## Background
A university robotics group surveys ditches, shores and flooded ground. Its wheeled rovers stop at kerbs and at the water's edge. It needs a six-legged amphibious rover with expanding wheels that can drive to the water, swim, climb out and carry on.

## Goals
- Carry three sensors on top: a depth camera bar 280 x 58 x 60 mm (450 g), a laser scanner 66 mm across and 50 mm high (160 g), and a GPS receiver 36 x 38 x 12 mm.
- Carry a further 0.5 kg of payload on deck.
- Drive at 0.3 m/s on a hard floor, for 20 minutes on a charge.
- Climb an 80 mm kerb.
- Lift any one wheel off the floor while the other five carry.
- Float with its payload in calm fresh water, and make 0.1 m/s there under its own steering.
- Let one press on a button on top stop every drive.

## Constraints
- One rover a year.
- Standing with closed wheels it fits a crate 660 mm wide, 610 mm long and 320 mm high inside.
- At least 120 mm of clearance under the hull.
- No more than 12 kg without payload, so that one person can lift it.
- Supply from one 11.1 V pack on board.
- Any one wheel survives an upward knock of 100 N.
- The running gear works under water, and in sand and mud.
- A university workshop for sheet metal and small machined parts builds it. No mould or press tool can be made for a single part, and assembly is by hand.

**Design reasoning**

## What the water and the kerb ask
I budget 9.5 kg, so with payload the rover weighs 10.0 x 9.81 = 98 N: 16 N on each of six wheels, 24.5 N on each of four. The 100 N knock is about the whole weight on one wheel.

The kerb is higher than the axle of any small closed wheel, so the wheels must hook it. Floating sets the hull. A straight part 401 x 280 x 114 mm encloses 12.8 litres and the bow adds about 1.7, against 10.0 kg to carry. Sides of 94 mm would enclose 12.0 litres in all and leave only about 8 mm of freeboard at the stern. The 280 mm width also matches the camera.

## Six hips instead of a rocker
A passive rocker needs fewer motors, but it can't lift a chosen wheel and it fixes the axle spacing. I give each leg its own powered hip, 170 mm from the next and 120 mm above its axle. The hull's floor then stands 136 mm up.

Closed wheels are 120 mm across. Open ones reach a radius of about 93 mm, so neighbours would need 186 mm. The end legs therefore splay as the wheels open. At 45 degrees the fore-and-aft spacing is 170 + 120 x sin 45° = 255 mm.

Splaying costs hip torque: 16 N x 85 mm = 1.4 N m, against 1.5 rated. While the middle wheels step, four wheels carry and it is 2.1 N m. With the contact point an estimated 66 mm off the axle these rise to 2.4 and 3.7 at the worst moment of each turn. At 45 degrees either way a fixed stop therefore takes the weight. The servo, which peaks at 6 N m, bears it only on the way there, and that must be short. Standing plumb on closed wheels, a leg needs almost none.

## A hull light enough to float
Stainless sheet would resist dents better. In 1.5 mm, though, the tub alone (0.204 m²) would gain 1.6 kg and sink the hull 12 mm deeper, which is two fifths of its freeboard. I use 5052 aluminium, laser cut, folded to an inside radius of one thickness and TIG welded. Frames and ribs stand beside the hip mounts, where the thin side needs backing.

The only large opening is on top. A 3 mm ABS deck closes it on foam, with 24 screws drawn down onto 2 mm stop rings. ABS grows more than aluminium: over 385 mm and 30 K about 0.8 mm, or 0.4 at each end. The 4.2 mm holes give an M3 screw 0.6 mm each way.

## Keeping the knock out of the servo
The tread's middle lies 280 mm from the centreline. Hung on the hip servo's own output, 100 N there would bend it with about 17 N m. Instead a 7075 shaft runs in two 6903 bearings, 16 mm apart, in a milled 6061 mount. On a plumb leg the outer one takes 100 x 164 / 16 = 1,025 N, under half its static rating of about 2.5 kN. Two dowels pass the torque to the leg, and one M6 screw holds it on.

On a leg splayed by 45 degrees the knock would still put 100 x 0.085 = 8.5 N m on a servo that peaks at 6. So a 6 mm stainless pin is pressed into each hip mount, 21.5 mm above the hip. It stands out through the hull's side, with an O-ring round it, into a notch in the leg's flange, and stops the leg at 45 degrees either way. It takes 8.5 / 0.0213 = 400 N. On an open wheel that touches 66 mm further out it takes 15.1 N m, or 709 N. At 7.5 mm from its seat that bends the pin with 5.3 N m, about 250 MPa, which drawn stainless steel bears. The pin's push also reaches the outer hip bearing, as 709 x 29 / 16 = 1,285 N at right angles to the knock's 1,025 N. Together they make about 1,640 N, two thirds of its static rating. The mount has a seat for the pin at either edge, so that one pattern serves both sides of the hull.

The uprights are tubes folded from 2 mm sheet. That sheet holds only four M3 threads, so 4 mm tapped bars are bonded inside.

## Opening a wheel with one servo
One servo for each blade would take eighteen, at 58 g each. Six instead save 0.7 kg, or about 5 mm of draught. In each wheel a servo turns a three-armed crank, and bronze links swing three milled 6061 blades through 60 degrees. The crank passes dead centre by 7 degrees and stops against a hook on the blade, so ground load doesn't back-drive the servo. Opening under 24.5 N on one tip asks about 24.5 x 0.073 x 60/103 = 1.0 N m on average, against 1 rated and 3.4 peak.

The servo turns with the wheel. A second shaft through the drive would let it stand still, but the gearmotor's shaft is solid. A three-way slip ring feeds it, with the wires led through the wheel shaft under bearing and seal.

## Driving, steering and swimming
Each wheel motor gives 1.5 N m at 60 rpm. On a closed wheel that is 25 N of thrust, more than the 16 N it carries, so grip is the limit. The motor's pilot sits in the same bore as the inner bearing, with 0.02 mm of room across, which is 0.01 off centre. On its screws alone it could sit 0.2 mm off centre, too much for a rigid pinned coupling.

A propeller would need another motor and shaft seal. Vanes pitched at 30 degrees inside the blades make an open wheel a screw, and the rear wheels swivel to point it aft. On land the rover steers by wheel speeds and these two swivels; six would add weight for little. The tread is 94 mm from the swivel axis, so the wheel motor asks 1.5 x 94/60 = 2.35 N m of it, and 6.3 at peak. The servo gives 2.5 and 8.2. A plain slewing bearing that runs wet takes the wheel's moment.

## Making one
With one rover a year, flat and folded pieces come off laser and brake, and holes near bends are drilled after folding. Round parts are turned, and bearing seats are bored in one set-up where they must line up. The drive covers are printed in PA12, since their winged cavities suit no mill; epoxy paint seals them. Servos, motors, bearings, seals, glands and sensors are bought.

## Power and leads
All twenty drives at stall draw 70 A. The 5 Ah pack is rated for 150 A. Three leg rails each have a fuse and a relay, and the stop switch on deck drops all three. A 5 mm harness leaves the hull above each hip and drops into the upright's open top. At the rear it makes an outside loop, as slack for the swivel. Sensor leads pass one split gland with their plugs on.

## Building and reaching it
The hull is welded and tested for leaks first. Hip units, each with its stop pin pressed in, go in from inside, the rear ones first, then the board tray. Each leg goes onto its dowels, and each wheel is pinned to its shaft. The deck, with its sensors fitted and plugged in, closes the hull; the tail goes on last. To remove a leg completely, the deck must come off to free the harness plug.

## Checked against the brief
- Volume: met; no piece needs its own mould or die.
- Crate: met, at 600 x 553 x 310 mm in 660 x 610 x 320.
- Hull clearance: met, 136 mm against 120. The drive boxes hang lower, 42 mm off the floor on closed wheels.
- Mass: met on the 9.5 kg budget. A tally of the pieces comes nearer 10.8 kg, still under 12; it must be weighed. With payload it would then put 18.5 N on each wheel and 1.6 N m on a splaying hip, just over its rating, until the stop takes it.
- Sensors and payload: the deck has room for all; its stiffness is to be tested.
- Speed: met, π x 0.12 m x 1 rev/s = 0.38 m/s at the motors' 12 V, or about 0.35 on the 11.1 V pack, against 0.3.
- Charge: six motors at 1.3 A and 15.5 W of electronics draw 9.2 A, which gives 33 minutes. To be tested, since the hips draw more while they splay.
- Kerb: to be tested, with the hips stopped at 45 degrees.
- Lifting one wheel: met. An end leg swung 30 degrees rises 16 mm. A middle one at 20 degrees rises 7 mm and clears its neighbour by 9.
- Floating: to be tested. On the 9.5 kg budget I expect about 28 mm of freeboard at the stern with payload. The tally's extra 1.3 kg would take about 10 mm of it and put the transom's switch and socket awash, so calm water only. With sides 20 mm lower it would take more than all.
- Swimming speed and steering: to be tested; I expect 0.1 to 0.2 m/s.
- Supply and stop: met. One 11.1 V pack feeds everything, and one press on the latching deck switch drops the relays of all twenty drives.
- Knock: to be tested. The hip bearings hold, and on a leg splayed by 45 degrees the stop pin takes the knock in the servo's place. On the way there, beyond 30 degrees, the servo still meets more than 6 N m, and on an open wheel at the worst moment of its turn it does so at any angle. Unless its gears prove to bear being pushed back, the hip needs a slipping clutch between horn and shaft, which isn't in the model yet. The rear bracket, cut away for its servo, is the other weak place: its bending under the knock must be worked out, and its sheet thickened if it yields.
- Water, sand and mud: seals and covers are to be tested. So are the links, blade bushes and swivel bearing, which lie open to grit; if they jam, they need shields.

One danger and one doubt stay open. No axis has a brake, so after a press on the stop the hull sinks until its legs lean on the hip stops. Without these it would settle onto its floor and could trap a hand. They end the fall at 136 - 120 x (1 - cos 45°) = 101 mm on closed wheels, which leaves room for one. The drive boxes tilt with the legs, though, and their edges come down from 42 to about 29 mm off the floor, where fingers can still be caught. Before release the hips therefore need brakes that close when the power drops. The rigid motor coupling relies on a little play in the gearbox's output, which must be measured on the motors bought. Without it, a coupling that flexes must take the rigid one's place.

design.py (build123d, millimetres) builds the pieces and their assembly, and ends with product, the parts list, where each made piece names the folder of its shop programs. Its other words: bodies: what moves as one, the first standing still; joins: how the copies of a body hold; joints: a tree, each at 0 in the pose drawn; stops: copies that meet at the end of a range; loops: pins that close a linkage; rolls: how it runs on the floor; cables: drawn only; order: each copy with the way it comes from, and how far; show: about six seconds of the product at work; along: threaded on before the wire is fixed; carries: the load of its use; yearly: how many are made in a year; spec: the ratings, loads, sizes and flows of such a product; drives: what moves each axis; tools: tool points with their payload. Part 1 of 4:

FILE: design.py
"""Six-legged amphibious rover with expanding wheels. +x is its left side, -y its bow, z is up."""
import math

from build123d import *


# ---------------------------------------------------------------- stock and screws
HULL_T, LEG_T, PLATE_T = 1.5, 2, 3  # 5052 sheet, bent to an inside radius of one thickness
CLEAR = {2: 2.4, 2.5: 2.9, 3: 3.4, 6: 6.6}  # ISO 273 medium
PITCH = {2: 0.4, 2.5: 0.45, 3: 0.5, 4: 0.7, 6: 1}
FINE_PITCH = {6: 0.75, 8: 1, 12: 1, 25: 1.5}  # of the panel fittings
LEAD_IN = 0.4
EDGE_BREAK = 0.3  # on the cut edges of sheet that a hand meets, by tumbler or chamfer mill
CSK_D = 6.8  # for ISO 10642 M3
CLINCH_HOLE = 4.2  # self-clinching nuts M3
NUT_BAR_T, NUT_BAR_W, NUT_BAR_END = 4, 6, 3.5  # tapped strips, bonded inside the folded sections
BEARING_GRIP = 0.02  # an N7 seat
BUSH_GRIP = 0.08  # of a polymer bush, whose bore closes by as much
JOURNAL_PLAY, GLUE_GAP = 0.02, 0.05  # room for retaining compound in a bearing, and round what is potted in
ANODISE = 0.03  # what hard anodising adds to a diameter
THRUST_T = 0.8  # PTFE washers that take the shafts' inward thrust
WASHER_T, WASHER_SQUEEZE = 1, 0.2  # sealing washers under the panel fittings

# ---------------------------------------------------------------- axes
HIP_PITCH, HIP_Z, AXLE_Z = 170, 180, 60
SWIVEL_X = 186  # as far outboard as its case allows, for a short arm to the tread
HIP_RANGE, SWIVEL_RANGE = 45, 90  # fixed stops end the hip's
LEGS = [(side, row) for side in (1, -1) for row in (-1, 0, 1)]  # left, then right; front to rear
FIXED_LEGS = [leg for leg in LEGS if leg[1] < 1]
SWIVEL_LEGS = [leg for leg in LEGS if leg[1] == 1]
WHEEL_TURN = {-1: 15, 0: -15, 1: 15}  # first pivot from upright; a tread rib stands on the floor

# ---------------------------------------------------------------- hull
HULL_W, FLOOR_Z, DECK_Z = 280, 136, 250
STERN_Y, KNUCKLE_Y, STEM_Y = 197, -204, -264
SIDE_X = HULL_W / 2
INNER_X, BILGE_Z = SIDE_X - HULL_T, FLOOR_Z + HULL_T
NOSE_DROP, NOSE_V = 21, 11  # the bow strip falls at 45 degrees, and further in the middle
NOSE_Y, NOSE_Z = STEM_Y - NOSE_DROP, DECK_Z - NOSE_DROP
BOW_SLOPE = (NOSE_Z - BILGE_Z) / (KNUCKLE_Y - NOSE_Y)
KEEL_Y = NOSE_Y - NOSE_V + (NOSE_Z - NOSE_V - BILGE_Z) / BOW_SLOPE
HATCH_END_Y, STERN_LIP = 122, 12
DECK_T, FILM_T, DECK_GAP = 3, 0.2, 0.5
DECK_GASKET_T, DECK_STOP = 3, (3, 6, 2)  # the deck is screwed down onto DIN 988 rings that lie in the foam
DECK_SCREW_L, DECK_SCREW_HOLE, DECK_HEAD_ROOM = 8, 4.2, (8.2, 1.2)  # across and deep; the deck slides under the flat heads as it warms and cools
DECK_UNDER_Z = DECK_Z - FILM_T - DECK_T
RIM_TOP_Z = DECK_UNDER_Z - DECK_STOP[2]
RIM_LAND, RIM_CORNER = 14, 8
DECK_Y, DECK_L, DECK_W = (STEM_Y + HATCH_END_Y) / 2, HATCH_END_Y - STEM_Y - 2 * DECK_GAP, 2 * (INNER_X - DECK_GAP)
HATCH_L, HATCH_W = HATCH_END_Y - STEM_Y - 2 * RIM_LAND, 2 * (INNER_X - RIM_LAND)
DECK_SCREWS = [((HATCH_W + RIM_LAND - 2) * (i / 5 - 0.5), (HATCH_L + RIM_LAND - 2) * (j / 7 - 0.5))
               for i in range(6) for j in range(8) if i in (0, 5) or j in (0, 7)]  # none lies under the camera
FRAME_AHEAD, FRAME_BAR, FRAME_FOOT, LIMBER = 20, 12, 34, 4
RIB_BEHIND, RIB_W = 37, 16  # each hip mount stands between a frame, or the transom, and a rib
GLAND_D, GLAND_L, GLAND_THREAD_L, GLAND_FLANGE_D, GLAND_BORE = 8, 11, 7, 12.5, 5.2  # M8 x 1 gland for cables of 3.5 to 5
HIP_GLAND = (8, 35)  # toward the servo, and above the hip, clear of the swinging leg; a rear hip has a second one, as far the other way
CHARGE_SOCKET, MAIN_SWITCH, PANEL_D = (-60, 237), (0, 237), 12  # x and z in the transom
VENT_AT = (-20, 182)  # on the stern deck, out of the water and under the tail wing

# ---------------------------------------------------------------- tail
TAIL_FOOT_Y, TAIL_STEP_Y, TAIL_END_Y = 127, 165, 209
TAIL_W, TAIL_SPAN, TAIL_H, TAIL_T = 50, 142, 20, 2
TAIL_SCREWS = [(x, y) for x in (-11, 11) for y in (135, 148)]
FIN_X, FIN_Y = 26, 181
FIN_OUTLINE = [(0, 0), (4, 13), (75, 30), (67, -7), (35, -6), (TAIL_END_Y - FIN_Y + 0.3, -0.5), (TAIL_END_Y - FIN_Y + 0.3, 0)]

# ---------------------------------------------------------------- sensors on the deck
CAMERA_Y, CAMERA_W, CAMERA_BACK_W, CAMERA_DEPTH, CAMERA_H = -166, 280, 218, 58, 36
CAMERA_FOOT, CAMERA_RISE = (84, 70, 13), 24
CAMERA_EYES = (-39, 0, 26)
SCANNER_AT, SCANNER_D, SCANNER_H, SCANNER_BASE_D, SCANNER_BASE_H = (0, 76), 58, 50, 66, 7
WRAP_H, WRAP_SEAM = 39, 2  # high; degrees left open at the back
PLUG_X, PLUG_Y, PLUG_L, PLUG_Z = 41, 82, 40, 5
GPS_AT, GPS_SIZE = (-63, -7), (36, 38, 12)
ANTENNA_AT, ANTENNA_H, ANTENNA_THREAD = (57, 60), 30, 6
SWITCH_AT, SWITCH_H = (3, -60), 20
DECK_GLAND_AT, DECK_GLAND_D, DECK_GLAND_AF, DECK_GLAND_H, DECK_GLAND_THREAD_L = (-15, -114), 25, 30, 12, 10  # split, so that the sensors keep their plugs
DECK_LEADS, DECK_LEAD_BORE = {"scanner supply": (0, 6), "scanner data": (6, 0), "GPS": (-6, 0), "camera": (0, -6)}, 4.2  # in its insert
CLIP_AT, CLIP_TURN, CLIP_EYE_Z, CLIP_SIZE = (-6, 8), -40, 3.5, (8, 8, 1)
FILM_CLEARANCE, TAPE_W = 6, 12  # the border is laid last, flush with the film, over the screws

# ---------------------------------------------------------------- hip unit: z runs outward from the servo's face
HIP_SERVO, HIP_SERVO_NOSE, HIP_SERVO_EAR = (61, 40, 41), 13, 3.5
HIP_SERVO_HOLES = [(x, y) for x in (8, 30) for y in (-17.3, 17.3)]  # MX-64 case
HIP_HORN_D, HIP_HORN_T, HIP_HORN_PCD, HIP_PILOT_D = 27.5, 3, 22, 8  # MX-64 horn
HIP_BEARING = (17, 30, 7)  # 6903
HIP_SEAL = (17, 23, 3)
HIP_SPACER_L = 9
MOUNT_X0, MOUNT_X1, MOUNT_W, MOUNT_H, MOUNT_PLATE, MOUNT_RAIL = -18, 35, 43, 35, 4, 7.2
MOUNT_RAIL_X, MOUNT_POST_X, MOUNT_NOSE_T, MOUNT_SHOULDER, MOUNT_RELIEF_D = 4, 26, 11, 3, 32
MOUNT_BLOCK = [(-MOUNT_X0, 7.5), (12.5, MOUNT_W / 2), (MOUNT_RAIL_X, MOUNT_W / 2), (-7.5, -MOUNT_X0), (MOUNT_X0, 7.5)]  # half of the outline round the bearings
MOUNT_SEAT_END = MOUNT_H - MOUNT_SHOULDER
MOUNT_STEP = MOUNT_SEAT_END - 2 * HIP_BEARING[2] - HIP_SPACER_L
MOUNT_SPIGOT_D, MOUNT_SPIGOT_H, SPIGOT_HOLE = 28, 3.5, 28.3
MOUNT_SCREWS = [(x, y) for x in (-12, 30) for y in (-17.3, 17.3)]
SPIGOT_O_RING, SPIGOT_GROOVE = (29, 1.5), (32, 1.15)  # bore and cord; across and deep
SCREW_O_RING, SCREW_RECESS = (4, 1), (6, 0.8)
MOUNT_X = INNER_X - MOUNT_H
HIP_SHAFT_FLANGE, HIP_SHOULDER_D, HIP_SHAFT_BORE_L, HIP_HEAD_ROOM_D = 2.5, 20, 17, 4.8
HIP_DOWEL, HIP_DOWEL_PCD, HIP_DOWEL_SUNK, HIP_DOWEL_PLAY = (3, 10), 11.5, 6, 0.03
HIP_STOP, HIP_STOP_R, HIP_STOP_SUNK, HIP_STOP_PLAY = (6, 18), 21.5, 9, 0.05  # a pin above the hip, in a notch of the leg's flange
HIP_STOP_SEATS, HIP_STOP_BOSS_D = [(0, -HIP_STOP_R), (0, HIP_STOP_R)], 12  # at both edges, since half of the mounts sit the other way up
STOP_O_RING, STOP_RECESS = (7, 1), (9, 0.8)
FLANGE_NOTCH = (17.5, 1.5)  # radius of its floor and of its corners
CENTRE_WASHER = (6.4, 12, 1.6)  # ISO 7089 M6
HIP_FLANGE_D, HIP_FLANGE_T, RING_PCD = 46, 5, 21
FLANGE_DROP, FLANGE_SCREW_DROP, FLANGE_HOLE_DROP, FLANGE_HOLE_D = 34, 29, 22, 14  # below the hip
PAD_X0, PAD_X1, PAD_H, PAD_T, PAD_HOLE = -24, 48, 54, 2, 6.2

# ---------------------------------------------------------------- upright and bracket
UPRIGHT_X, UPRIGHT_DEPTH, UPRIGHT_W, UPRIGHT_SEAM = 148, 35, 48, 0.8
UPRIGHT_SHOULDER, EAR_R, EAR_W = 3, 22, 39
HIP_FLANGE_X = UPRIGHT_X - HIP_FLANGE_T
HIP_JOURNAL_END = HIP_FLANGE_X - MOUNT_X - HIP_HORN_T
KEY_HOLE = (24.6, 28)  # the driver's way to the ring of screws
SIDE_WINDOW, FACE_WINDOW_W, FACE_WINDOW_TOP = (11, 16), 24, 22
LONG_WINDOWS, SHORT_WINDOWS = (23, 50, 77), (18, 43)  # below the hip
LONG_FACE_WINDOW_H, SHORT_FACE_WINDOW_H = 24, 12
DISC_SCREW_Y, DISC_CENTRE_D, DISC_HOLE_D = 16, 5, 2.5
BRACKET_W, BRACKET_H, BRACKET_SCREW_Y, BRACKET_SCREW_Z = 46, 22, 15.5, 13
BRACKET_SCREW_XS, BRACKET_HOLE_Y = (161, 177), 18
BRACKET_PLAY = 0.4  # at the outboard cheek, for the scatter of the folds; the screws draw it shut
BRACKET_HOLES = [(x - SWIVEL_X, way * BRACKET_HOLE_Y) for x in BRACKET_SCREW_XS for way in (-1, 1)]  # about the swivel axis
HARNESS_D, CORE_PITCH, HARNESS_X = 5, 1.8, 157  # where it enters the drive of a fixed leg

# ---------------------------------------------------------------- drive box
BOX_X0, BOX_X1, BOX_W, BOX_H, BOX_T, LID_T = 151, 234, 56, 38, HULL_T, PLATE_T
BOX_TOP_Z = AXLE_Z + (BOX_H + LID_T) / 2
BOX_GAP, BOX_THROAT, BOX_DRAIN = 0.3, 29, (56, 22)
BOX_WINDOW, BOX_WINDOW_X = (54, 13), 193
LID_SCREW_Y, LID_SCREW_XS = 20.5, (203, 223)  # their nut bars lie clear of the bends
LID_HEEL_SCREW_X = 155  # on the swivelling legs only

# ---------------------------------------------------------------- wheel drive: z runs outward from the motor's face
MOTOR_D, MOTOR_L, MOTOR_FLANGE_T, MOTOR_SHAFT_D, MOTOR_SHAFT_L = 26, 52, 4, 6, 9
HOUSING_W, HOUSING_H, HOUSING_L, HOUSING_CORNER = 30, 27, 21, 3.5
HOUSING_HOLES = [(x, y) for x in (-11.5, 11.5) for y in (-10, 10)]
WING_W, WING_H, WING_CORNER, WING_ROOT, HOUSING_FLANGE_T = 44.4, 18.8, 2, 17.3, 4  # the flange that shuts the cover's two wings
MOTOR_X = BOX_X1 - LID_T - HOUSING_L
NOSE_D, NOSE_L, NOSE_HOLE = 22, 10, 22.3
COLLAR_BEARING, WHEEL_BEARING = (12, 21, 5), (10, 19, 5)  # 6801, 6800
MOTOR_PILOT_D, MOTOR_PILOT_H, MOTOR_PILOT_CHAMFER, MOTOR_RECESS_D = COLLAR_BEARING[1], 1.5, 0.3, 16  # it centres the motor in the collar bearing's bore
WHEEL_SEAL = (10, 17, 3)
COLLAR_D, COLLAR_Z, COLLAR_END, MOTOR_PIN, MOTOR_PIN_Z = 14, 1, 5.5, (2, 14), 3.3
SLIP_RING, SLIP_RING_Z, BRUSH_D = (10, 14.5, 6.5), COLLAR_END + COLLAR_BEARING[2], 6
BRUSH_Z, WHEEL_SEAT_END, SEAT_RELIEF = SLIP_RING_Z + SLIP_RING[2] / 2, 27.5, 0.4
INDEX_MAGNET, INDEX_D, INDEX_GAP, INSERT_PROUD = (2, 1), 3, 0.8, 1  # brush holder and index switch stand proud of the housing
WIRE_BORE, WIRE_HOLE, WIRE_HOLE_ZS, SLEEVE = 4, 3.5, (20.3, 33.5), (2.4, 2.5)  # into the shaft and out again; the sleeve's bore and length
COVER_WALL, COVER_PLAY, COVER_STEP_Z, COVER_MOUTH_Z = 1.6, 0.2, -7, 20.5
WELL_D, WELL_L, CHIMNEY_TOP_Z, CHIMNEY_HOLE = HARNESS_D + 0.6, 9, 86, 9.4  # the harness's jacket is potted in a well
FOOT_COVER_X0, FOOT_WELL_X, FOOT_WELL_Y = 154, 160, 19
SHAFT_FLAT, SHAFT_FLAT_L = 0.6, 7
WIRE_GROOVE_DEPTH = 1.5  # from the outer wire hole to the shaft's end

# ---------------------------------------------------------------- swivel of the rear legs
SWIVEL_BUSH, SWIVEL_WASHER = (24, 27, 32, 1.5), (24, 32, 1.5)  # bore, outside, flange and its thickness; both in a wear polymer that runs wet
SWIVEL_RING_D, SWIVEL_RING_W, SWIVEL_RING_H, SWIVEL_LIP, SWIVEL_GAP = 48, 40, 7.5, 1.8, 1
SWIVEL_PCD, SWIVEL_PILOT_HOLE, SWIVEL_END_PLAY, SWIVEL_RUN = 18, 8, 0.1, 0.1 + BUSH_GRIP + ANODISE
SWIVEL_RING_SCREWS = [(x - sum(BRACKET_SCREW_XS) / 2, way * BRACKET_HOLE_Y) for x in BRACKET_SCREW_XS for way in (-1, 1)]
CASE_Z = BOX_TOP_Z + SWIVEL_GAP + SWIVEL_RING_H
CASE_X0, CASE_X1, CASE_W, CASE_H = -37, 20, 50, 31.5  # about the swivel axis
CASE_TOP_Z = CASE_Z + CASE_H
CASE_WINDOW, CASE_WINDOW_X, CASE_WINDOW_Z, CASE_SLOT = (30, 14), -17, 13, (12, 3)
CASE_DRAIN_D, CASE_DRAIN_AT = 3, (12, 9)
SWIVEL_SERVO, SWIVEL_SERVO_NOSE, SWIVEL_SERVO_PLAY, SWIVEL_BOSS_D = (40, 20, 38), 10, 0.4, 13  # its tail points inboard
SWIVEL_SERVO_HOLES = [(-26, -6.5), (-26, 6.5)]
SWIVEL_SERVO_Z = CASE_Z + LEG_T
SERVO_NOTCH_W, SERVO_NOTCH_Z = SWIVEL_SERVO[1] + 2 * SWIVEL_SERVO_PLAY, SWIVEL_SERVO_Z + SWIVEL_SERVO[2] + SWIVEL_SERVO_PLAY
SWIVEL_HORN, SWIVEL_HORN_Z, HORN_WEB, HORN_SLOT = (21, 6.9, 4.5), CASE_Z - 5.2, 1, (22, 7.05, 4)  # the horn has more play than the bush
HORN_BOSS_D, HORN_BOSS_ROOM_D = 10, 11  # round its socket
SPLINE_D, SPLINE_ROOT_D, SPLINE_TEETH, SPLINE_PLAY = 5.9, 5.4, 25, 0.04  # 25T servo spline, tapped M3
SPLINE_Z, SPLINE_SUNK, SPLINE_THREAD_DEPTH = SWIVEL_HORN_Z + HORN_WEB, 6, 6.5
HORN_HEAD_ROOM = (6.5, 1.8)  # across, and deep under the slot, for the head of the horn's screw
HARNESS_NOTCH, HARNESS_NOTCH_D = (155.3, 11.9), 6.5  # past the servo's tail

# ---------------------------------------------------------------- wheel: it opens to a radius of 94
WHEEL_R, RIM_R, RIM_T = 60, 56, 3
PIVOT_R, BLADES = 37, 3
HUB_X, HUB_D, HUB_FLANGE_D, HUB_FLANGE_T, HUB_PCD = 246, 18, 33, 3, 26
HUB_SCREW_X, HUB_PILOT_D, HUB_PILOT_L, HUB_PIN = 249.5, 14, 2, (3, 18)
DISC_X, INNER_DISC_D = 256, 90
DISC_WINDOWS = [(30, 32, 17, 54), (150, 32, 17, 54), (270, 37, 7, 70)]  # direction, radius, width, arc; the narrow one is behind the servo's tail
POST_X, POST_D, POST_L, POST_PLAY = DISC_X + PLATE_T, 6, 36, 0.15 + ANODISE  # the bush closes by its grip as it is pressed in
BUSH_D, BUSH_COLLAR_D, BUSH_COLLAR, BUSH_FLOAT = 8, 11, 6.3, 0.2
BLADE_X, BLADE_W = POST_X + BUSH_FLOAT + BUSH_COLLAR, 29
BLADE_TIP, BLADE_HEEL, BLADE_ROOT = -12.5, 104, 52  # degrees round the axle, with the pivot at 90
HEEL_FOOT = (48, 115)  # radius and angle; the next blade's tip lies on this slope
BOSS_R, BLADE_FILLET, BLADE_FACE_T = 6.5, 5.5, 8
BLADE_LAY = 38  # degrees that lay its chord along x
BLADE_POCKETS, BLADE_POCKET_L = [((-8, 46.5), 12), ((2.5, 49), 6), ((16.5, 41), 15)], 27  # where, and how wide
RIM_GROOVES, RIM_GROOVE = 4, (1, 0.5)  # wide and deep; they key the tread's glue
HOOK_L, HOOK_ANGLE, HOOK_R = 19, 210, 2.5
LUG_L, LUG_ANGLE, LUG_R = 22, -40, 4
OUTER_PLATE_X, LOBE_R, PLATE_BELLY, PLATE_NOTCH, PLATE_HOLE = POST_X + POST_L, 9.5, (30, 38), (26, 2), 5
VANE_START, VANE_ARC, VANE_H, VANE_W, VANE_T, VANE_FOOT, VANE_PITCH = 5, 42, 18, 26, 2.5, 1, 30
TREAD_W, TREAD_ARC, TREAD_RIBS, TREAD_VALLEY_R, TREAD_RIB_ARC = 28, 100, 10, 58.4, 6.4
TREAD_PITS, TREAD_PIT = 6, (2.6, 2.8, 1.4)
OPEN_SERVO, OPEN_SERVO_NOSE = (20.5, 40.5, 26), 10.5  # its tail lies between two pivots
OPEN_SERVO_HOLES = [(x, y) for x in (-8, 8) for y in (8, -27.5)]
WHEEL_PLUG_D, WHEEL_PLUG_L, WHEEL_PLUG_END = 8, 22, 9  # beside the servo
OPEN_HORN_D, OPEN_HORN_T, OPEN_HORN_PCD = 16, 3, 12
CRANK_X, CRANK_R, CRANK_T = POST_X + OPEN_SERVO[2] + OPEN_HORN_T, 16, 3
JOURNAL_D, JOURNAL_GRIP, JOURNAL_RUN, JOURNAL_FLOAT = 6, 0.03, 0.08, 0.4
LINK_L, LINK_W, LINK_T, LINK_FLOAT = 33, 7, 1.5, 0.1
LINK_PIN_D, LINK_PIN_PLAY = 4, 0.04  # DIN 923 M3
LUG_TOP = CRANK_X + CRANK_T - BLADE_X
OVER_CENTRE = 7  # degrees past dead centre, where the crank meets the hooks

# ---------------------------------------------------------------- inside the hull
TRAY_POSTS, TRAY_POST_D, TRAY_POST_H = [(x, y) for x in (-56.5, 56.5) for y in (-160, -70, 72)], 12, 13
TRAY_Z, TRAY_T, TRAY_W, TRAY_Y0, TRAY_Y1, TRAY_RIB = BILGE_Z + TRAY_POST_H, 2, 124, -195, 143, 6
TRAY_RIB_YS = (-143.5, 28, 90)
BOSS_D, BOSS_H, BOSS_PILOT = 6.5, 6, 2.3
BOARD_Z, BOARD_T, BOARD_HOLE = TRAY_Z + TRAY_T + BOSS_H, 1.6, 3.2
LEG_BOARD, POWER_BOARD, BOARD_CORNER, BOARD_MARGIN = (104, 50), (104, 64), 2, 4
LEG_BOARD_Y, POWER_BOARD_Y, COMPUTER_Y = {-1: -170, 0: 0, 1: 118}, -58.5, 59
LEG_SOCKETS = {"harness": (40, 0), "hip": (28, 19), "swivel": (14.5, 19.5), "supply": (0, -19.5), "bus": (0, 20)}  # the first three on both sides
POWER_SOCKETS = {"battery": (17, -26.5), "main switch": (-28, -26), "charger": (-38.5, -26), "thermistor": (-47, -18), "switch": (-47, -8), "sensors": (-47, 2),
                 "computer": (-46.5, 16), -1: (-1, 24), 0: (17, 24), 1: (35, 24)}
XT60_PITCH = 7.2
COMPUTER_SIZE, COMPUTER_HOLES = (85, 56), [(x, y) for x in (-39, 19) for y in (-24.5, 24.5)]  # 58 x 49
BATTERY_Y, BATTERY_SIZE = -116, (106, 46, 37)
STRAP_XS, STRAP_W, STRAP_T = (-30, 30), 16, 1.5
IMU_AT, LEAK_SENSOR_Y = (-51.5, 45), 170

BASE = (Align.CENTER, Align.CENTER, Align.MIN)
HANG = (Align.CENTER, Align.CENTER, Align.MAX)
FLIP, RADIAL = Rot(180, 0, 0), Rot(-90, 0, 0)


def polar(radius, degrees):
    return Vector(radius * math.cos(math.radians(degrees)), radius * math.sin(math.radians(degrees)))


def ring_of(diameter, count, start=0):
    return [tuple(polar(diameter / 2, start + 360 * i / count))[:2] for i in range(count)]


def crank_angle(lug):
    """The crank's angle when a blade's link pin stands at lug."""
    spread = (CRANK_R**2 + lug.length**2 - LINK_L**2) / (2 * CRANK_R * lug.length)
    return math.degrees(math.atan2(lug.Y, lug.X) - math.acos(min(spread, 1)))


PIVOT = Vector(0, PIVOT_R)
LUG, HOOK = PIVOT + polar(LUG_L, LUG_ANGLE), PIVOT + polar(HOOK_L, HOOK_ANGLE)
BLADE_SWING = math.degrees(math.asin(((CRANK_R + LINK_L) ** 2 - PIVOT_R**2 - LUG_L**2) / (2 * PIVOT_R * LUG_L))) - LUG_ANGLE
CRANK_CLOSED = crank_angle(LUG)
CRANK_SWING = round(crank_angle(PIVOT + polar(LUG_L, LUG_ANGLE + BLADE_SWING)) - CRANK_CLOSED + OVER_CENTRE)
CRANK_PIN = polar(CRANK_R, CRANK_CLOSED)
RING_SCREWS, HUB_SCREWS = ring_of(RING_PCD, 6, 30), ring_of(HUB_PCD, 3, 90)
HIP_HORN_SCREWS, OPEN_HORN_SCREWS = ring_of(HIP_HORN_PCD, 4, 45), ring_of(OPEN_HORN_PCD, 4, 45)
FLANGE_SCREWS = [(way * BRACKET_SCREW_Y, -FLANGE_SCREW_DROP) for way in (-1, 1)]
DISC_SCREWS, HIP_DOWELS = ring_of(2 * DISC_SCREW_Y, 2), ring_of(HIP_DOWEL_PCD, 2)
SWIVEL_SCREWS = ring_of(SWIVEL_PCD, 4, 45)
PIVOTS = ring_of(2 * PIVOT_R, BLADES, 90)
BOW_FACET = [Vector(0, KEEL_Y, BILGE_Z), Vector(0, NOSE_Y - NOSE_V, NOSE_Z - NOSE_V), Vector(INNER_X, NOSE_Y, NOSE_Z), Vector(INNER_X, KNUCKLE_Y, BILGE_Z)]


def facet_plane(side):
    """The inner face of one half of the lower bow: x runs up the keel, y toward that side's cheek."""
    keel, tip, _, knuckle = (Vector(side * p.X, p.Y, p.Z) for p in BOW_FACET)
    return Plane(keel, x_dir=tip - keel, z_dir=(tip - keel).cross(knuckle - keel))


def servo_way(row):
    """Front and middle hip servos point aft, the rear ones forward."""
    return -1 if row == 1 else 1


def gland_offsets(row):
    """Of a hip's glands from its axis, toward the stern."""
    return [way * servo_way(row) * HIP_GLAND[0] for way in (1, -1)[:1 + (row == 1)]]


def board_holes(size):
    return [(x * (size[0] / 2 - BOARD_MARGIN), y * (size[1] / 2 - BOARD_MARGIN)) for x in (-1, 1) for y in (-1, 1)]


def circles_of(part, diameter):
    return part.edges().filter_by(GeomType.CIRCLE).filter_by(lambda e: abs(e.radius - diameter / 2) < 1e-4)


def tap_drill(d):
    return round(d - PITCH[d], 2)


def nearest(vertices, *points):
    return [vertices.sort_by_distance(tuple(p))[0] for p in points]


def tapped(d, depth):
    """A blind tapped hole, drilled three pitches deeper than its thread."""
    Hole(d / 2, depth)
    Hole(tap_drill(d) / 2, depth + 3 * PITCH[d])


def turned(steps):
    """Half section about z from (diameter, z) corners."""
    with BuildSketch(Plane.XZ) as section:
        Polygon(*[(d / 2, z) for d, z in steps], align=None)
    return section.sketch


def channel(width, height, thickness):
    """Section of a folded U that stands on y = 0."""
    with BuildSketch() as section:
        with Locations((0, height)):
            RectangleRounded(width, 2 * height, 2 * thickness)
            RectangleRounded(width - 2 * thickness, 2 * (height - thickness), thickness, mode=Mode.SUBTRACT)
            Rectangle(width, height, align=(Align.CENTER, Align.MIN), mode=Mode.SUBTRACT)
    return section.sketch_local


def lipped_channel(width, height, throat, thickness):
    """Section of a folded U with both edges turned in, standing on y = 0."""
    with BuildSketch() as section:
        with Locations((0, height / 2)):
            RectangleRounded(width, height, 2 * thickness)
            RectangleRounded(width - 2 * thickness, height - 2 * thickness, thickness, mode=Mode.SUBTRACT)
        with Locations((0, height)):
            Rectangle(throat, 3 * thickness, mode=Mode.SUBTRACT)
    return section.sketch_local


# ================================================================ hull
def make_hull_tub():
    with BuildPart() as tub:
        extrude(Plane.XZ.offset(-STERN_Y) * channel(HULL_W, DECK_Z - FLOOR_Z, HULL_T), amount=STERN_Y - KNUCKLE_Y)
        with BuildSketch():
            Polygon((-INNER_X + HULL_T, KNUCKLE_Y), (0, KEEL_Y), (INNER_X - HULL_T, KNUCKLE_Y), align=None)
        extrude(amount=HULL_T)
        with BuildSketch(Plane.YZ):
            for row in (-1, 0, 1):
                with Locations((row * HIP_PITCH, HIP_Z - FLOOR_Z)):
                    Circle(SPIGOT_HOLE / 2)
                    with Locations((0, HIP_STOP_R)):
                        Circle(CLEAR[6] / 2)
                    with Locations(*[(servo_way(row) * y, z) for y, z in MOUNT_SCREWS]):
                        Circle(CLEAR[3] / 2)
                    with Locations(*[(offset, HIP_GLAND[1]) for offset in gland_offsets(row)]):
                        Circle(GLAND_D / 2 + 0.1)
        extrude(amount=SIDE_X, both=True, mode=Mode.SUBTRACT)
    return tub.part


def make_stern():
    """Transom, stern deck and the lip that closes the hatch. The origin is the top of the transom."""
    length, height = STERN_Y - HATCH_END_Y, DECK_Z - BILGE_Z
    with BuildPart() as stern:
        with BuildSketch(Plane.YZ):
            with Locations(Location((-length / 2, 0), 180)):
                add(channel(length, height, HULL_T))
            with Locations((-length, -STERN_LIP)):
                Rectangle(length, height, align=(Align.CENTER, Align.MAX), mode=Mode.SUBTRACT)
        extrude(amount=INNER_X, both=True)
        fillet(stern.edges().filter_by(Axis.Y).group_by(Axis.Z)[0], HULL_T)
        with Locations(*[(x, y - STERN_Y) for x, y in TAIL_SCREWS]):
            Hole(CLINCH_HOLE / 2, HULL_T)
        with Locations((VENT_AT[0], VENT_AT[1] - STERN_Y)):
            Hole(PANEL_D / 2 + 0.1, HULL_T)
        with Locations(*[Plane.XZ * Pos(x, z - DECK_Z) for x, z in (CHARGE_SOCKET, MAIN_SWITCH)]):
            Cylinder(PANEL_D / 2 + 0.1, HULL_T, align=BASE, mode=Mode.SUBTRACT)
    return stern.part


def make_bow_cheek():
    with BuildPart() as cheek:
        with BuildSketch():
            Polygon(*[(y - KNUCKLE_Y, z - BILGE_Z) for y, z in ((KNUCKLE_Y, BILGE_Z), (KNUCKLE_Y, DECK_Z), (STEM_Y, DECK_Z), (NOSE_Y, NOSE_Z))], align=None)
        extrude(amount=HULL_T)
    return cheek.part


def make_bow_facet():
    with BuildPart() as facet:
        with BuildSketch():
            Polygon(*[tuple(facet_plane(1).to_local_coords(p))[:2] for p in BOW_FACET], align=None)
        extrude(amount=HULL_T)
    return facet.part


def make_bow_strip():
    """Lies on the cheeks, from just under the stem down to the V of the nose."""
    side, middle = NOSE_DROP * math.sqrt(2), (NOSE_DROP + NOSE_V) * math.sqrt(2)
    with BuildPart() as strip:
        with BuildSketch():
            Polygon((SIDE_X, -HULL_T), (-SIDE_X, -HULL_T), (-SIDE_X, -side), (-INNER_X, -side), (0, -middle), (INNER_X, -side), (SIDE_X, -side), align=None)
        extrude(amount=HULL_T)
    return strip.part


def make_cross_frame():
    height = RIM_TOP_Z - PLATE_T - BILGE_Z
    with BuildPart() as frame:
        with BuildSketch() as outline:
            Rectangle(2 * INNER_X, height, align=(Align.CENTER, Align.MIN))
            chamfer(outline.vertices().group_by(Axis.Y)[0], LIMBER)
            Polygon((FRAME_FOOT - INNER_X, FRAME_BAR), (INNER_X - FRAME_FOOT, FRAME_BAR), (HATCH_W / 2, height), (-HATCH_W / 2, height), align=None, mode=Mode.SUBTRACT)
            fillet(outline.vertices().filter_by_position(Axis.Y, FRAME_BAR, FRAME_BAR), 20)
        extrude(amount=HULL_T)
    return frame.part


def rib(top_z):
    """Backs the hull's side beside a hip mount. It is welded at head and foot only, so that the side stays hard round the screws."""
    with BuildPart() as plate:
        with BuildSketch() as outline:
            Rectangle(RIB_W, top_z - BILGE_Z, align=(Align.MAX, Align.MIN))
            chamfer(nearest(outline.vertices(), (0, 0)), LIMBER)
        extrude(amount=HULL_T)
    return plate.part


def make_hip_rib():
    return rib(RIM_TOP_Z - PLATE_T)


def make_stern_rib():
    return rib(DECK_Z - HULL_T)


def make_deck_rim():
    with BuildPart() as rim:
        with BuildSketch():
            with Locations((0, HATCH_END_Y - DECK_Y)):
                Rectangle(2 * INNER_X, HATCH_END_Y - STEM_Y + DECK_Z - RIM_TOP_Z, align=(Align.CENTER, Align.MAX))
            RectangleRounded(HATCH_W, HATCH_L, RIM_CORNER, mode=Mode.SUBTRACT)
        extrude(amount=PLATE_T)
        with Locations(*DECK_SCREWS):
            Hole(3 / 2)
    return rim.part


def make_deck_gasket():
    with BuildPart() as gasket:
        with BuildSketch():
            RectangleRounded(DECK_W, DECK_L, 1)
            RectangleRounded(HATCH_W, HATCH_L, RIM_CORNER, mode=Mode.SUBTRACT)
            with Locations(*DECK_SCREWS):
                Circle(DECK_STOP[1] / 2, mode=Mode.SUBTRACT)
        extrude(amount=DECK_GASKET_T)
    return gasket.part


def deck_openings(extra):
    with BuildSketch() as openings:
        for (x, y), d in ((DECK_GLAND_AT, DECK_GLAND_D), (SWITCH_AT, PANEL_D), (ANTENNA_AT, ANTENNA_THREAD)):
            with Locations((x, y - DECK_Y)):
                Circle((d + extra) / 2)
    return openings.sketch_local


def make_deck():
    with BuildPart() as deck:
        with BuildSketch():
            RectangleRounded(DECK_W, DECK_L, 1)
            add(deck_openings(0.2), mode=Mode.SUBTRACT)
        extrude(amount=DECK_T)
        with Locations(*[(x, y, DECK_T) for x, y in DECK_SCREWS]):
            CounterBoreHole(DECK_SCREW_HOLE / 2, DECK_HEAD_ROOM[0] / 2, DECK_HEAD_ROOM[1])
    return deck.part


def make_deck_film():
    """Self-adhesive covering. It stays on, with the sensors: the screws lie outside it, under tape that is renewed."""
    with BuildPart() as film:
        with BuildSketch():
            Rectangle(DECK_W - 2 * TAPE_W, DECK_L - 2 * TAPE_W)
            add(deck_openings(FILM_CLEARANCE), mode=Mode.SUBTRACT)
        extrude(amount=FILM_T)
    return film.part


def make_tail_wing():
    """The origin is the foot of the step."""
    foot, wing, top = TAIL_FOOT_Y - TAIL_STEP_Y, TAIL_END_Y - TAIL_STEP_Y, TAIL_H - TAIL_T
    with BuildPart() as tail:
        with BuildSketch(Plane.YZ) as section:
            Polygon((foot, 0), (TAIL_T, 0), (TAIL_T, top), (wing, top), (wing, TAIL_H), (0, TAIL_H), (0, TAIL_T), (foot, TAIL_T), align=None)
            fillet(nearest(section.vertices(), (0, TAIL_T), (TAIL_T, top)), TAIL_T)
            fillet(nearest(section.vertices(), (TAIL_T, 0), (0, TAIL_H)), 2 * TAIL_T)
        extrude(amount=TAIL_SPAN / 2, both=True)
        with BuildSketch() as plan:
            Polygon((0, foot), (TAIL_W / 2, foot), (TAIL_W / 2, 3 * TAIL_T), (TAIL_SPAN / 2, wing), (0, wing), align=None)
            fillet(nearest(plan.vertices(), (TAIL_W / 2, foot), (TAIL_SPAN / 2, wing)), 1)
            mirror(about=Plane.YZ)
        extrude(amount=TAIL_H, mode=Mode.INTERSECT)
        with Locations(*[(x, y - TAIL_STEP_Y) for x, y in TAIL_SCREWS]):
            Hole(CLEAR[3] / 2)
    return tail.part


def make_tail_fin():
    with BuildPart() as fin:
        with BuildSketch() as outline:
            Polygon(*FIN_OUTLINE[::-1], align=None)
            fillet(nearest(outline.vertices(), *FIN_OUTLINE[1:4]), 2)
        extrude(amount=TAIL_T)
    return fin.part


def make_scanner_wrap():
    with BuildPart() as wrap:
        with BuildSketch(Plane.XZ):
            with Locations((SCANNER_D / 2, 0)):
                Rectangle(FILM_T, WRAP_H, align=(Align.MIN, Align.MIN))
        revolve(axis=Axis.Z, revolution_arc=360 - WRAP_SEAM)
    return wrap.part


# ================================================================ inside the hull
def make_tray_post():
    with BuildPart() as post:
        Cylinder(TRAY_POST_D / 2, TRAY_POST_H, align=BASE)
        chamfer(post.edges().sort_by(Axis.Z)[-1], LEAD_IN)
        Hole(3 / 2)
    return post.part


BOARD_SCREWS = [(x, y + centre) for size, centres in ((LEG_BOARD, LEG_BOARD_Y.values()), (POWER_BOARD, [POWER_BOARD_Y])) for centre in centres for x, y in board_holes(size)]
COMPUTER_SCREWS = [(x, y + COMPUTER_Y) for x, y in COMPUTER_HOLES]


def make_board_tray():
    with BuildPart() as tray:
        with BuildSketch():
            with Locations((0, (TRAY_Y0 + TRAY_Y1) / 2)):
                RectangleRounded(TRAY_W, TRAY_Y1 - TRAY_Y0, 5)
        extrude(amount=TRAY_T)
        with Locations(*[(side * (TRAY_W - TRAY_T) / 2, (TRAY_Y0 + TRAY_Y1) / 2) for side in (-1, 1)]):
            Box(TRAY_T, TRAY_Y1 - TRAY_Y0 - 10, TRAY_T + TRAY_RIB, align=BASE)
        with Locations(*[(0, y) for y in TRAY_RIB_YS]):
            Box(TRAY_W, TRAY_T, TRAY_T + TRAY_RIB, align=BASE)
        with Locations(*BOARD_SCREWS, *COMPUTER_SCREWS):
            Cylinder(BOSS_D / 2, TRAY_T + BOSS_H, align=BASE)
        with BuildSketch():
            with Locations(*BOARD_SCREWS):
                Circle(BOSS_PILOT / 2)
            with Locations(*COMPUTER_SCREWS):
                Circle(0.9)
            with Locations(*TRAY_POSTS):
                Circle(CLEAR[3] / 2)
            with Locations(*[(x, BATTERY_Y + way * (BATTERY_SIZE[1] + STRAP_T + 0.6) / 2) for x in STRAP_XS for way in (-1, 1)]):
                Rectangle(STRAP_W + 1, STRAP_T + 0.6)
            with Locations(*[(0, y) for y in (*LEG_BOARD_Y.values(), POWER_BOARD_Y, COMPUTER_Y)]):
                RectangleRounded(92, 32, 6)  # air under the boards
        extrude(amount=TRAY_T + BOSS_H, mode=Mode.SUBTRACT)
    return tray.part


def bare_board(size):
    with BuildPart() as board:
        with BuildSketch():
            RectangleRounded(*size, BOARD_CORNER)
            with Locations(*board_holes(size)):
                Circle(BOARD_HOLE / 2, mode=Mode.SUBTRACT)
        extrude(amount=BOARD_T)
    return board.part


def make_leg_board():
    return bare_board(LEG_BOARD)


def make_power_board():
    return bare_board(POWER_BOARD)


# ================================================================ hip
MOUNT_HOLE_DEPTH, SHAFT_THREAD_DEPTH = 8, 13.5
HIP_SEAT_D = HIP_BEARING[1] - BEARING_GRIP


def make_hip_mount():
    """Carries the servo on four posts, and both 6903 bearings and the lip seal in one bore. Its face bears on the hull, with an O-ring round each hole."""
    between_rails, face = MOUNT_W - 2 * MOUNT_RAIL, Plane.XY.offset(MOUNT_H)
    with BuildPart() as mount:
        with BuildSketch(face) as plan:
            with Locations(((MOUNT_X0 + MOUNT_X1) / 2, 0)):
                RectangleRounded(MOUNT_X1 - MOUNT_X0, MOUNT_W, 2)
        extrude(amount=-MOUNT_PLATE)
        with BuildSketch(face):
            add(plan.sketch_local)
            with Locations((MOUNT_RAIL_X, 0)):
                Rectangle(MOUNT_X1, MOUNT_W, align=(Align.MAX, Align.CENTER), mode=Mode.INTERSECT)
        extrude(amount=-MOUNT_NOSE_T)
        with BuildSketch(face):
            add(plan.sketch_local)
            with Locations((MOUNT_POST_X, 0)):
                Rectangle(MOUNT_X1, MOUNT_W, align=(Align.MIN, Align.CENTER), mode=Mode.INTERSECT)
            Rectangle(2 * MOUNT_X1, between_rails, mode=Mode.SUBTRACT)
            Polygon(*MOUNT_BLOCK, *[(x, -y) for x, y in MOUNT_BLOCK[::-1]], align=None)
        extrude(amount=-MOUNT_H)
        with Locations(*[(x, y, MOUNT_H) for x, y in HIP_STOP_SEATS]):
            Cylinder(HIP_STOP_BOSS_D / 2, MOUNT_NOSE_T, align=HANG)
        with BuildSketch():
            Circle(MOUNT_RELIEF_D / 2)
            Rectangle(2 * MOUNT_X1, between_rails)
            with Locations((MOUNT_RAIL_X, 0)):
                Rectangle(MOUNT_X1, MOUNT_W, align=(Align.MAX, Align.CENTER))
        extrude(amount=MOUNT_STEP, mode=Mode.SUBTRACT)
        with Locations((0, 0, MOUNT_H)):
            Cylinder(SPIGOT_GROOVE[0] / 2, SPIGOT_GROOVE[1], align=HANG, mode=Mode.SUBTRACT)
        with Locations((0, 0, MOUNT_H + MOUNT_SPIGOT_H)):
            Cylinder(MOUNT_SPIGOT_D / 2, MOUNT_SPIGOT_H + SPIGOT_GROOVE[1], align=HANG)
        Cylinder(HIP_SEAT_D / 2, MOUNT_SEAT_END, align=BASE, mode=Mode.SUBTRACT)
        Hole(HIP_SEAL[1] / 2)
        chamfer([circles_of(mount, HIP_SEAT_D).sort_by(Axis.Z)[0], *[circles_of(mount, d).sort_by(Axis.Z)[-1] for d in (HIP_SEAL[1], MOUNT_SPIGOT_D)]], LEAD_IN)
        with Locations(*[Pos(x, y) * FLIP for x, y in HIP_SERVO_HOLES]):
            tapped(2.5, MOUNT_HOLE_DEPTH)
        with Locations(*[(x, y, MOUNT_H) for x, y in MOUNT_SCREWS]):
            tapped(3, MOUNT_HOLE_DEPTH)
            Hole(SCREW_RECESS[0] / 2, SCREW_RECESS[1])
        with Locations(*[(x, y, MOUNT_H) for x, y in HIP_STOP_SEATS]):
            Hole(HIP_STOP[0] / 2, HIP_STOP_SUNK + 1)
            Hole(STOP_RECESS[0] / 2, STOP_RECESS[1])
    return mount.part


HIP_SHOULDER_END, HIP_JOURNAL_D = MOUNT_STEP - HIP_HORN_T, HIP_BEARING[0] - JOURNAL_PLAY - ANODISE
HIP_SHAFT_OUTSIDE = [(HIP_HORN_D, 0), (HIP_HORN_D, HIP_SHAFT_FLANGE), (HIP_SHOULDER_D, HIP_SHAFT_FLANGE), (HIP_SHOULDER_D, HIP_SHOULDER_END),
                     (HIP_JOURNAL_D, HIP_SHOULDER_END), (HIP_JOURNAL_D, HIP_JOURNAL_END - 2 * LEAD_IN), (HIP_JOURNAL_D - LEAD_IN, HIP_JOURNAL_END)]
HIP_SHAFT_INSIDE = [(HIP_PILOT_D + 2 * LEAD_IN, 0), (HIP_PILOT_D, LEAD_IN), (HIP_PILOT_D, HIP_SHAFT_BORE_L)]


def make_hip_shaft():
    """The centre screw draws the flange onto its whole end face; two dowels place it and take the torque."""
    with BuildPart() as shaft:
        revolve(turned([*HIP_SHAFT_OUTSIDE, (0, HIP_JOURNAL_END), (0, HIP_SHAFT_BORE_L), *HIP_SHAFT_INSIDE[::-1]]), Axis.Z)
        with Locations((0, 0, HIP_JOURNAL_END)):
            tapped(6, SHAFT_THREAD_DEPTH)
            with Locations(*HIP_DOWELS):
                Hole(HIP_DOWEL[0] / 2, HIP_DOWEL_SUNK + 1)
        with Locations(*[(x, y, HIP_SHOULDER_END) for x, y in HIP_HORN_SCREWS]):
            CounterBoreHole(CLEAR[2.5] / 2, HIP_HEAD_ROOM_D / 2, HIP_SHOULDER_END - HIP_SHAFT_FLANGE)
    return shaft.part


def make_hip_flange():
    """Reaches down to where the upright is a closed tube, so that the ear doesn't carry the wheel's moment."""
    with BuildPart() as flange:
        with BuildSketch() as outline:
            Circle(HIP_FLANGE_D / 2)
            Rectangle(HIP_FLANGE_D, FLANGE_DROP, align=(Align.CENTER, Align.MAX))
            fillet(outline.vertices().group_by(Axis.Y)[0], 4)
        extrude(amount=HIP_FLANGE_T)
        chamfer(flange.faces().sort_by(Axis.Z)[0].edges(), LEAD_IN)
        half = HIP_RANGE + math.degrees(math.asin((HIP_STOP[0] / 2 + HIP_STOP_PLAY) / HIP_STOP_R))
        with BuildSketch() as notch:  # its ends meet the hip stop
            Polygon((0, 0), *[polar(2 * HIP_FLANGE_D, 90 + way * half) for way in (-1, 1)], align=None)
            Circle(FLANGE_NOTCH[0], mode=Mode.SUBTRACT)
            fillet(notch.vertices().filter_by(lambda v: Vector(v).length < HIP_FLANGE_D / 2), FLANGE_NOTCH[1])
        extrude(amount=HIP_FLANGE_T, mode=Mode.SUBTRACT)
        Hole(CLEAR[6] / 2)
        with Locations(*HIP_DOWELS):
            Hole((HIP_DOWEL[0] + HIP_DOWEL_PLAY) / 2)
        with Locations((0, -FLANGE_HOLE_DROP)):
            Hole(FLANGE_HOLE_D / 2)
        with Locations(*RING_SCREWS):
            Hole(3 / 2)
        with Locations(*[Pos(x, y) * FLIP for x, y in FLANGE_SCREWS]):
            CounterSinkHole(CLEAR[3] / 2, CSK_D / 2, counter_sink_angle=90)
    return flange.part


SPACER_WALL, SPACER_PLAY = 1.2, 0.1


def make_hip_spacer():
    """Stands between the two outer rings."""
    with BuildPart() as sleeve:
        Cylinder((HIP_BEARING[1] - SPACER_PLAY) / 2, HIP_SPACER_L, align=BASE)
        Hole(HIP_BEARING[1] / 2 - SPACER_WALL)
    return sleeve.part


def make_hip_pad():
    with BuildPart() as pad:
        with BuildSketch():
            with Locations(((PAD_X0 + PAD_X1) / 2, 0)):
                RectangleRounded(PAD_X1 - PAD_X0, PAD_H, 2)
            Circle(SPIGOT_HOLE / 2, mode=Mode.SUBTRACT)
            with Locations(*MOUNT_SCREWS):
                Circle(PAD_HOLE / 2, mode=Mode.SUBTRACT)
            with Locations(*HIP_STOP_SEATS):
                Circle(CLEAR[6] / 2, mode=Mode.SUBTRACT)
        extrude(amount=PAD_T)
    return pad.part


# ================================================================ leg
def upright(seat_z, windows, face_window_h, notch_z=None):
    """A tube folded from one blank, with its seam outboard. The origin is on the hip axis, at the inboard face."""
    length = HIP_Z - seat_z - 2 * LEG_T
    outboard = Plane.YZ.offset(UPRIGHT_DEPTH - LEG_T)
    with BuildPart() as tube:
        with BuildSketch(Plane.XY.offset(-length)):
            with Locations((UPRIGHT_DEPTH / 2, 0)):
                RectangleRounded(UPRIGHT_DEPTH, UPRIGHT_W, 2 * LEG_T)
                RectangleRounded(UPRIGHT_DEPTH - 2 * LEG_T, UPRIGHT_W - 2 * LEG_T, LEG_T, mode=Mode.SUBTRACT)
        extrude(amount=length - UPRIGHT_SHOULDER)
        with BuildSketch(Plane.YZ, outboard):
            Circle(EAR_R)
            Rectangle(EAR_W, 2 * EAR_R, mode=Mode.INTERSECT)
        extrude(amount=LEG_T)
        with BuildSketch(Plane.YZ):
            Circle(CLEAR[6] / 2)
            with Locations(*RING_SCREWS, *FLANGE_SCREWS):
                Circle(CLEAR[3] / 2)
        extrude(amount=LEG_T, mode=Mode.SUBTRACT)
        with BuildSketch(outboard):
            Rectangle(UPRIGHT_SEAM, 2 * length)
            RectangleRounded(*KEY_HOLE, 9)
            with Locations((0, -FACE_WINDOW_TOP)):
                RectangleRounded(FACE_WINDOW_W, face_window_h, 1, align=(Align.CENTER, Align.MAX))
            with Locations(*DISC_SCREWS):
                Circle(CLEAR[3] / 2)
            if notch_z:
                with Locations((0, notch_z - HIP_Z)):
                    RectangleRounded(SERVO_NOTCH_W, length, 0.5, align=(Align.CENTER, Align.MAX))
        extrude(amount=LEG_T, mode=Mode.SUBTRACT)
        with BuildSketch(Plane.XZ):
            with Locations(*[(UPRIGHT_DEPTH / 2, -drop) for drop in windows]):
                RectangleRounded(*SIDE_WINDOW, 1)
        extrude(amount=UPRIGHT_W / 2, both=True, mode=Mode.SUBTRACT)
        with BuildSketch(Plane.YZ):
            with Locations(*[(way * BRACKET_SCREW_Y, seat_z + BRACKET_SCREW_Z - HIP_Z) for way in (-1, 1)]):
                Circle(CLEAR[3] / 2)
        extrude(amount=UPRIGHT_DEPTH, mode=Mode.SUBTRACT)
    return tube.part


def make_long_upright():
    return upright(BOX_TOP_Z, LONG_WINDOWS, LONG_FACE_WINDOW_H)


def make_short_upright():
    return upright(CASE_TOP_Z, SHORT_WINDOWS, SHORT_FACE_WINDOW_H, SERVO_NOTCH_Z)


def make_hip_disc():
    """Ties the two outboard ears together and covers the driver's way."""
    with BuildPart() as disc:
        with BuildSketch():
            Circle(EAR_R)
            Circle(DISC_CENTRE_D / 2, mode=Mode.SUBTRACT)
            with PolarLocations(RING_PCD / 2, 6):
                Circle(DISC_HOLE_D / 2, mode=Mode.SUBTRACT)
            with Locations(*DISC_SCREWS):
                Circle(CLEAR[3] / 2, mode=Mode.SUBTRACT)
        extrude(amount=LEG_T)
    return disc.part

def bracket():
    """The U that takes an upright. The origin is under its base, on the swivel axis."""
    inside = UPRIGHT_DEPTH + BRACKET_PLAY
    middle = UPRIGHT_X + inside / 2 - SWIVEL_X
    with BuildPart() as folded:
        extrude(Plane.XZ * Pos(middle, 0) * channel(inside + 2 * LEG_T, BRACKET_H, LEG_T), amount=BRACKET_W / 2, both=True)
        fillet(folded.edges().filter_by(Axis.X).group_by(Axis.Z)[-1], 2)
        with Locations(*BRACKET_HOLES):
            Hole(CLEAR[3] / 2)
        with Locations(*[Plane.YZ * Pos(way * BRACKET_SCREW_Y, BRACKET_SCREW_Z) for way in (-1, 1)]):
            Hole(CLEAR[3] / 2)
    return folded.part


def make_leg_bracket():
    with BuildPart() as seat:
        add(bracket())
        with Locations((HARNESS_X - SWIVEL_X, 0)):
            Hole(CHIMNEY_HOLE / 2)
    return seat.part


def make_swivel_bracket():
    """The swivel servo stands up through it, and the harness passes the servo's tail."""
    tail = SWIVEL_SERVO_NOSE - SWIVEL_SERVO[0] - SWIVEL_SERVO_PLAY
    with BuildPart() as seat:
        add(bracket())
        with BuildSketch():
            with Locations((tail, 0)):
                RectangleRounded(2 * SWIVEL_SERVO[0], SERVO_NOTCH_W, 1, align=(Align.MIN, Align.CENTER))
            with Locations((HARNESS_NOTCH[0] - SWIVEL_X, HARNESS_NOTCH[1])):
                Circle(HARNESS_NOTCH_D / 2)
        extrude(amount=SERVO_NOTCH_Z - CASE_TOP_Z, mode=Mode.SUBTRACT)
    return seat.part


UPRIGHT_BAR, BRACKET_BAR, LID_BAR = (3, 2 * BRACKET_SCREW_Y), (3, BRACKET_SCREW_XS[1] - BRACKET_SCREW_XS[0]), (2.5, LID_SCREW_XS[1] - LID_SCREW_XS[0])  # thread, pitch


def nut_bar(thread, pitch):
    with BuildPart() as bar:
        with BuildSketch():
            RectangleRounded(pitch + 2 * NUT_BAR_END, NUT_BAR_W, 1.5)
        extrude(amount=NUT_BAR_T)
        with Locations(*ring_of(pitch, 2)):
            Hole(thread / 2)
    return bar.part


def make_upright_nut_bar():
    return nut_bar(*UPRIGHT_BAR)


def make_bracket_nut_bar():
    return nut_bar(*BRACKET_BAR)


def make_lid_nut_bar():
    return nut_bar(*LID_BAR)


LID_SCREWS = [(x - SWIVEL_X, way * LID_SCREW_Y) for x in LID_SCREW_XS for way in (-1, 1)]
LID_HEEL_SCREWS = [(LID_HEEL_SCREW_X - SWIVEL_X, way * LID_SCREW_Y) for way in (-1, 1)]


def make_box_tray():
    """Floor, windowed sides and the flanges that take the lid. The origin is under the floor, on the swivel axis."""
    x0, x1, height = BOX_X0 - SWIVEL_X, BOX_X1 - LID_T - BOX_GAP - SWIVEL_X, BOX_H - LID_T
    with BuildPart() as tray:
        extrude(Plane.YZ.offset(x0) * lipped_channel(BOX_W, height, BOX_THROAT, BOX_T), amount=x1 - x0)
        with Locations((x1, 0, height)):
            Box(2 * LID_T, BOX_W, LID_T + 2, align=HANG, mode=Mode.SUBTRACT)  # room for the lid's bend
        with BuildSketch(Plane.XZ):
            with Locations((BOX_WINDOW_X - SWIVEL_X, height / 2)):
                RectangleRounded(*BOX_WINDOW, 2.5)
        extrude(amount=BOX_W / 2, both=True, mode=Mode.SUBTRACT)
        with BuildSketch():
            with Locations((BOX_WINDOW_X - SWIVEL_X, 0)):
                SlotOverall(*BOX_DRAIN)  # also the driver's way to the swivel hub
        extrude(amount=BOX_T, mode=Mode.SUBTRACT)
        for thread, places in ((3, BRACKET_HOLES), (2.5, LID_SCREWS + LID_HEEL_SCREWS)):
            with Locations(*[(x, y, height) for x, y in places]):
                Hole(CLEAR[thread] / 2, BOX_T)
    return tray.part


def drive_lid():
    """Top and outboard wall. The origin is on the top, on the swivel axis."""
    x0, x1 = BOX_X0 - SWIVEL_X, BOX_X1 - SWIVEL_X
    with BuildPart() as lid:
        with BuildSketch(Plane.XZ) as section:
            Polygon((x0, 0), (x0, -LID_T), (x1 - LID_T, -LID_T), (x1 - LID_T, -BOX_H), (x1, -BOX_H), (x1, 0), align=None)
            fillet(nearest(section.vertices(), (x1 - LID_T, -LID_T)), LID_T)
            fillet(nearest(section.vertices(), (x1, 0)), 2 * LID_T)
        extrude(amount=BOX_W / 2, both=True)
        fillet(lid.edges().filter_by(Axis.X).group_by(Axis.Z)[0], 2 * BOX_T)
        with Locations(*LID_SCREWS):
            Hole(CLEAR[2.5] / 2)
        with Locations(Plane.YZ.offset(x1) * Pos(0, AXLE_Z - BOX_TOP_Z)):
            Hole(NOSE_HOLE / 2, LID_T)
            with Locations(*HOUSING_HOLES):
                Hole(CLEAR[2.5] / 2, LID_T)
    return lid.part


def make_box_lid():
    """Of a fixed leg: the bracket's screws pass it, and the cover's chimney slides into its slot."""
    with BuildPart() as lid:
        add(drive_lid())
        with BuildSketch():
            with Locations((BOX_X0 - SWIVEL_X, 0)):
                SlotCenterToCenter(2 * (HARNESS_X - BOX_X0), CHIMNEY_HOLE)
        extrude(amount=-LID_T, mode=Mode.SUBTRACT)
        with Locations(*BRACKET_HOLES):
            Hole(CLEAR[3] / 2)
    return lid.part


def make_foot_lid():
    """Of a swivelling foot: it hangs on the swivel hub."""
    with BuildPart() as lid:
        add(drive_lid())
        Hole(SWIVEL_PILOT_HOLE / 2)
        with Locations(*SWIVEL_SCREWS):
            Hole(CLEAR[3] / 2)
        with Locations(*LID_HEEL_SCREWS):
            Hole(CLEAR[2.5] / 2)
    return lid.part


def make_swivel_case():
    """Floor, windowed sides with flanges, and the outboard wall. The origin is under the floor, on the swivel axis."""
    end = CASE_X1 - 2 * LEG_T
    with BuildPart() as case:
        extrude(Plane.YZ.offset(CASE_X0) * lipped_channel(CASE_W, CASE_H, BOX_THROAT, LEG_T), amount=end - CASE_X0)
        with BuildSketch(Plane.XZ):
            add(Pos(end, 0) * channel(4 * LEG_T + 2 * BOX_GAP, CASE_H, LEG_T).moved(Pos(-BOX_GAP, 0)))
            with Locations((end, 0)):
                Rectangle(2 * LEG_T, CASE_H, align=(Align.MIN, Align.MIN), mode=Mode.INTERSECT)
        extrude(amount=CASE_W / 2 - 2 * LEG_T - 1, both=True)
        with BuildSketch(Plane.XZ):
            with Locations((CASE_WINDOW_X, CASE_WINDOW_Z + 2)):
                RectangleRounded(*CASE_WINDOW, 3)
                with Locations((CASE_WINDOW[0] / 2 + CASE_SLOT[0] / 2 - 2, 0)):
                    SlotOverall(*CASE_SLOT)
            with Locations(CASE_DRAIN_AT):
                Circle(CASE_DRAIN_D / 2)
        extrude(amount=CASE_W / 2, both=True, mode=Mode.SUBTRACT)
        Hole(SWIVEL_BOSS_D / 2 + 0.1, LEG_T)
        with Locations(*SWIVEL_RING_SCREWS, *SWIVEL_SERVO_HOLES, *[(x, y, CASE_H) for x, y in BRACKET_HOLES]):
            Hole(CLEAR[3] / 2, LEG_T)
    return case.part


SWIVEL_SEAT_D, SWIVEL_LIP_D = SWIVEL_BUSH[2] + 0.3, SWIVEL_BUSH[1] - BUSH_GRIP
SWIVEL_RING_INSIDE = [(SWIVEL_SEAT_D + 2 * LEAD_IN, SWIVEL_RING_H), (SWIVEL_SEAT_D, SWIVEL_RING_H - LEAD_IN), (SWIVEL_SEAT_D, SWIVEL_LIP),
                      (SWIVEL_LIP_D, SWIVEL_LIP), (SWIVEL_LIP_D, 0)]


def make_swivel_ring():
    """Shuts the hub's flange in under the case's floor, between a flanged bush and a thrust washer: a plain slewing bearing that takes the wheel's moment."""
    with BuildPart() as ring:
        revolve(turned([(SWIVEL_RING_D, 0), (SWIVEL_RING_D, SWIVEL_RING_H), *SWIVEL_RING_INSIDE]), Axis.Z)
        Box(SWIVEL_RING_W, SWIVEL_RING_D + 2, SWIVEL_RING_H, align=BASE, mode=Mode.INTERSECT)
        with Locations(*[Pos(x, y) * FLIP for x, y in SWIVEL_RING_SCREWS]):
            CounterSinkHole(CLEAR[3] / 2, CSK_D / 2, counter_sink_angle=90)
    return ring.part


SWIVEL_HUB_H = CASE_Z - BOX_TOP_Z - SWIVEL_WASHER[2] - SWIVEL_END_PLAY / 2
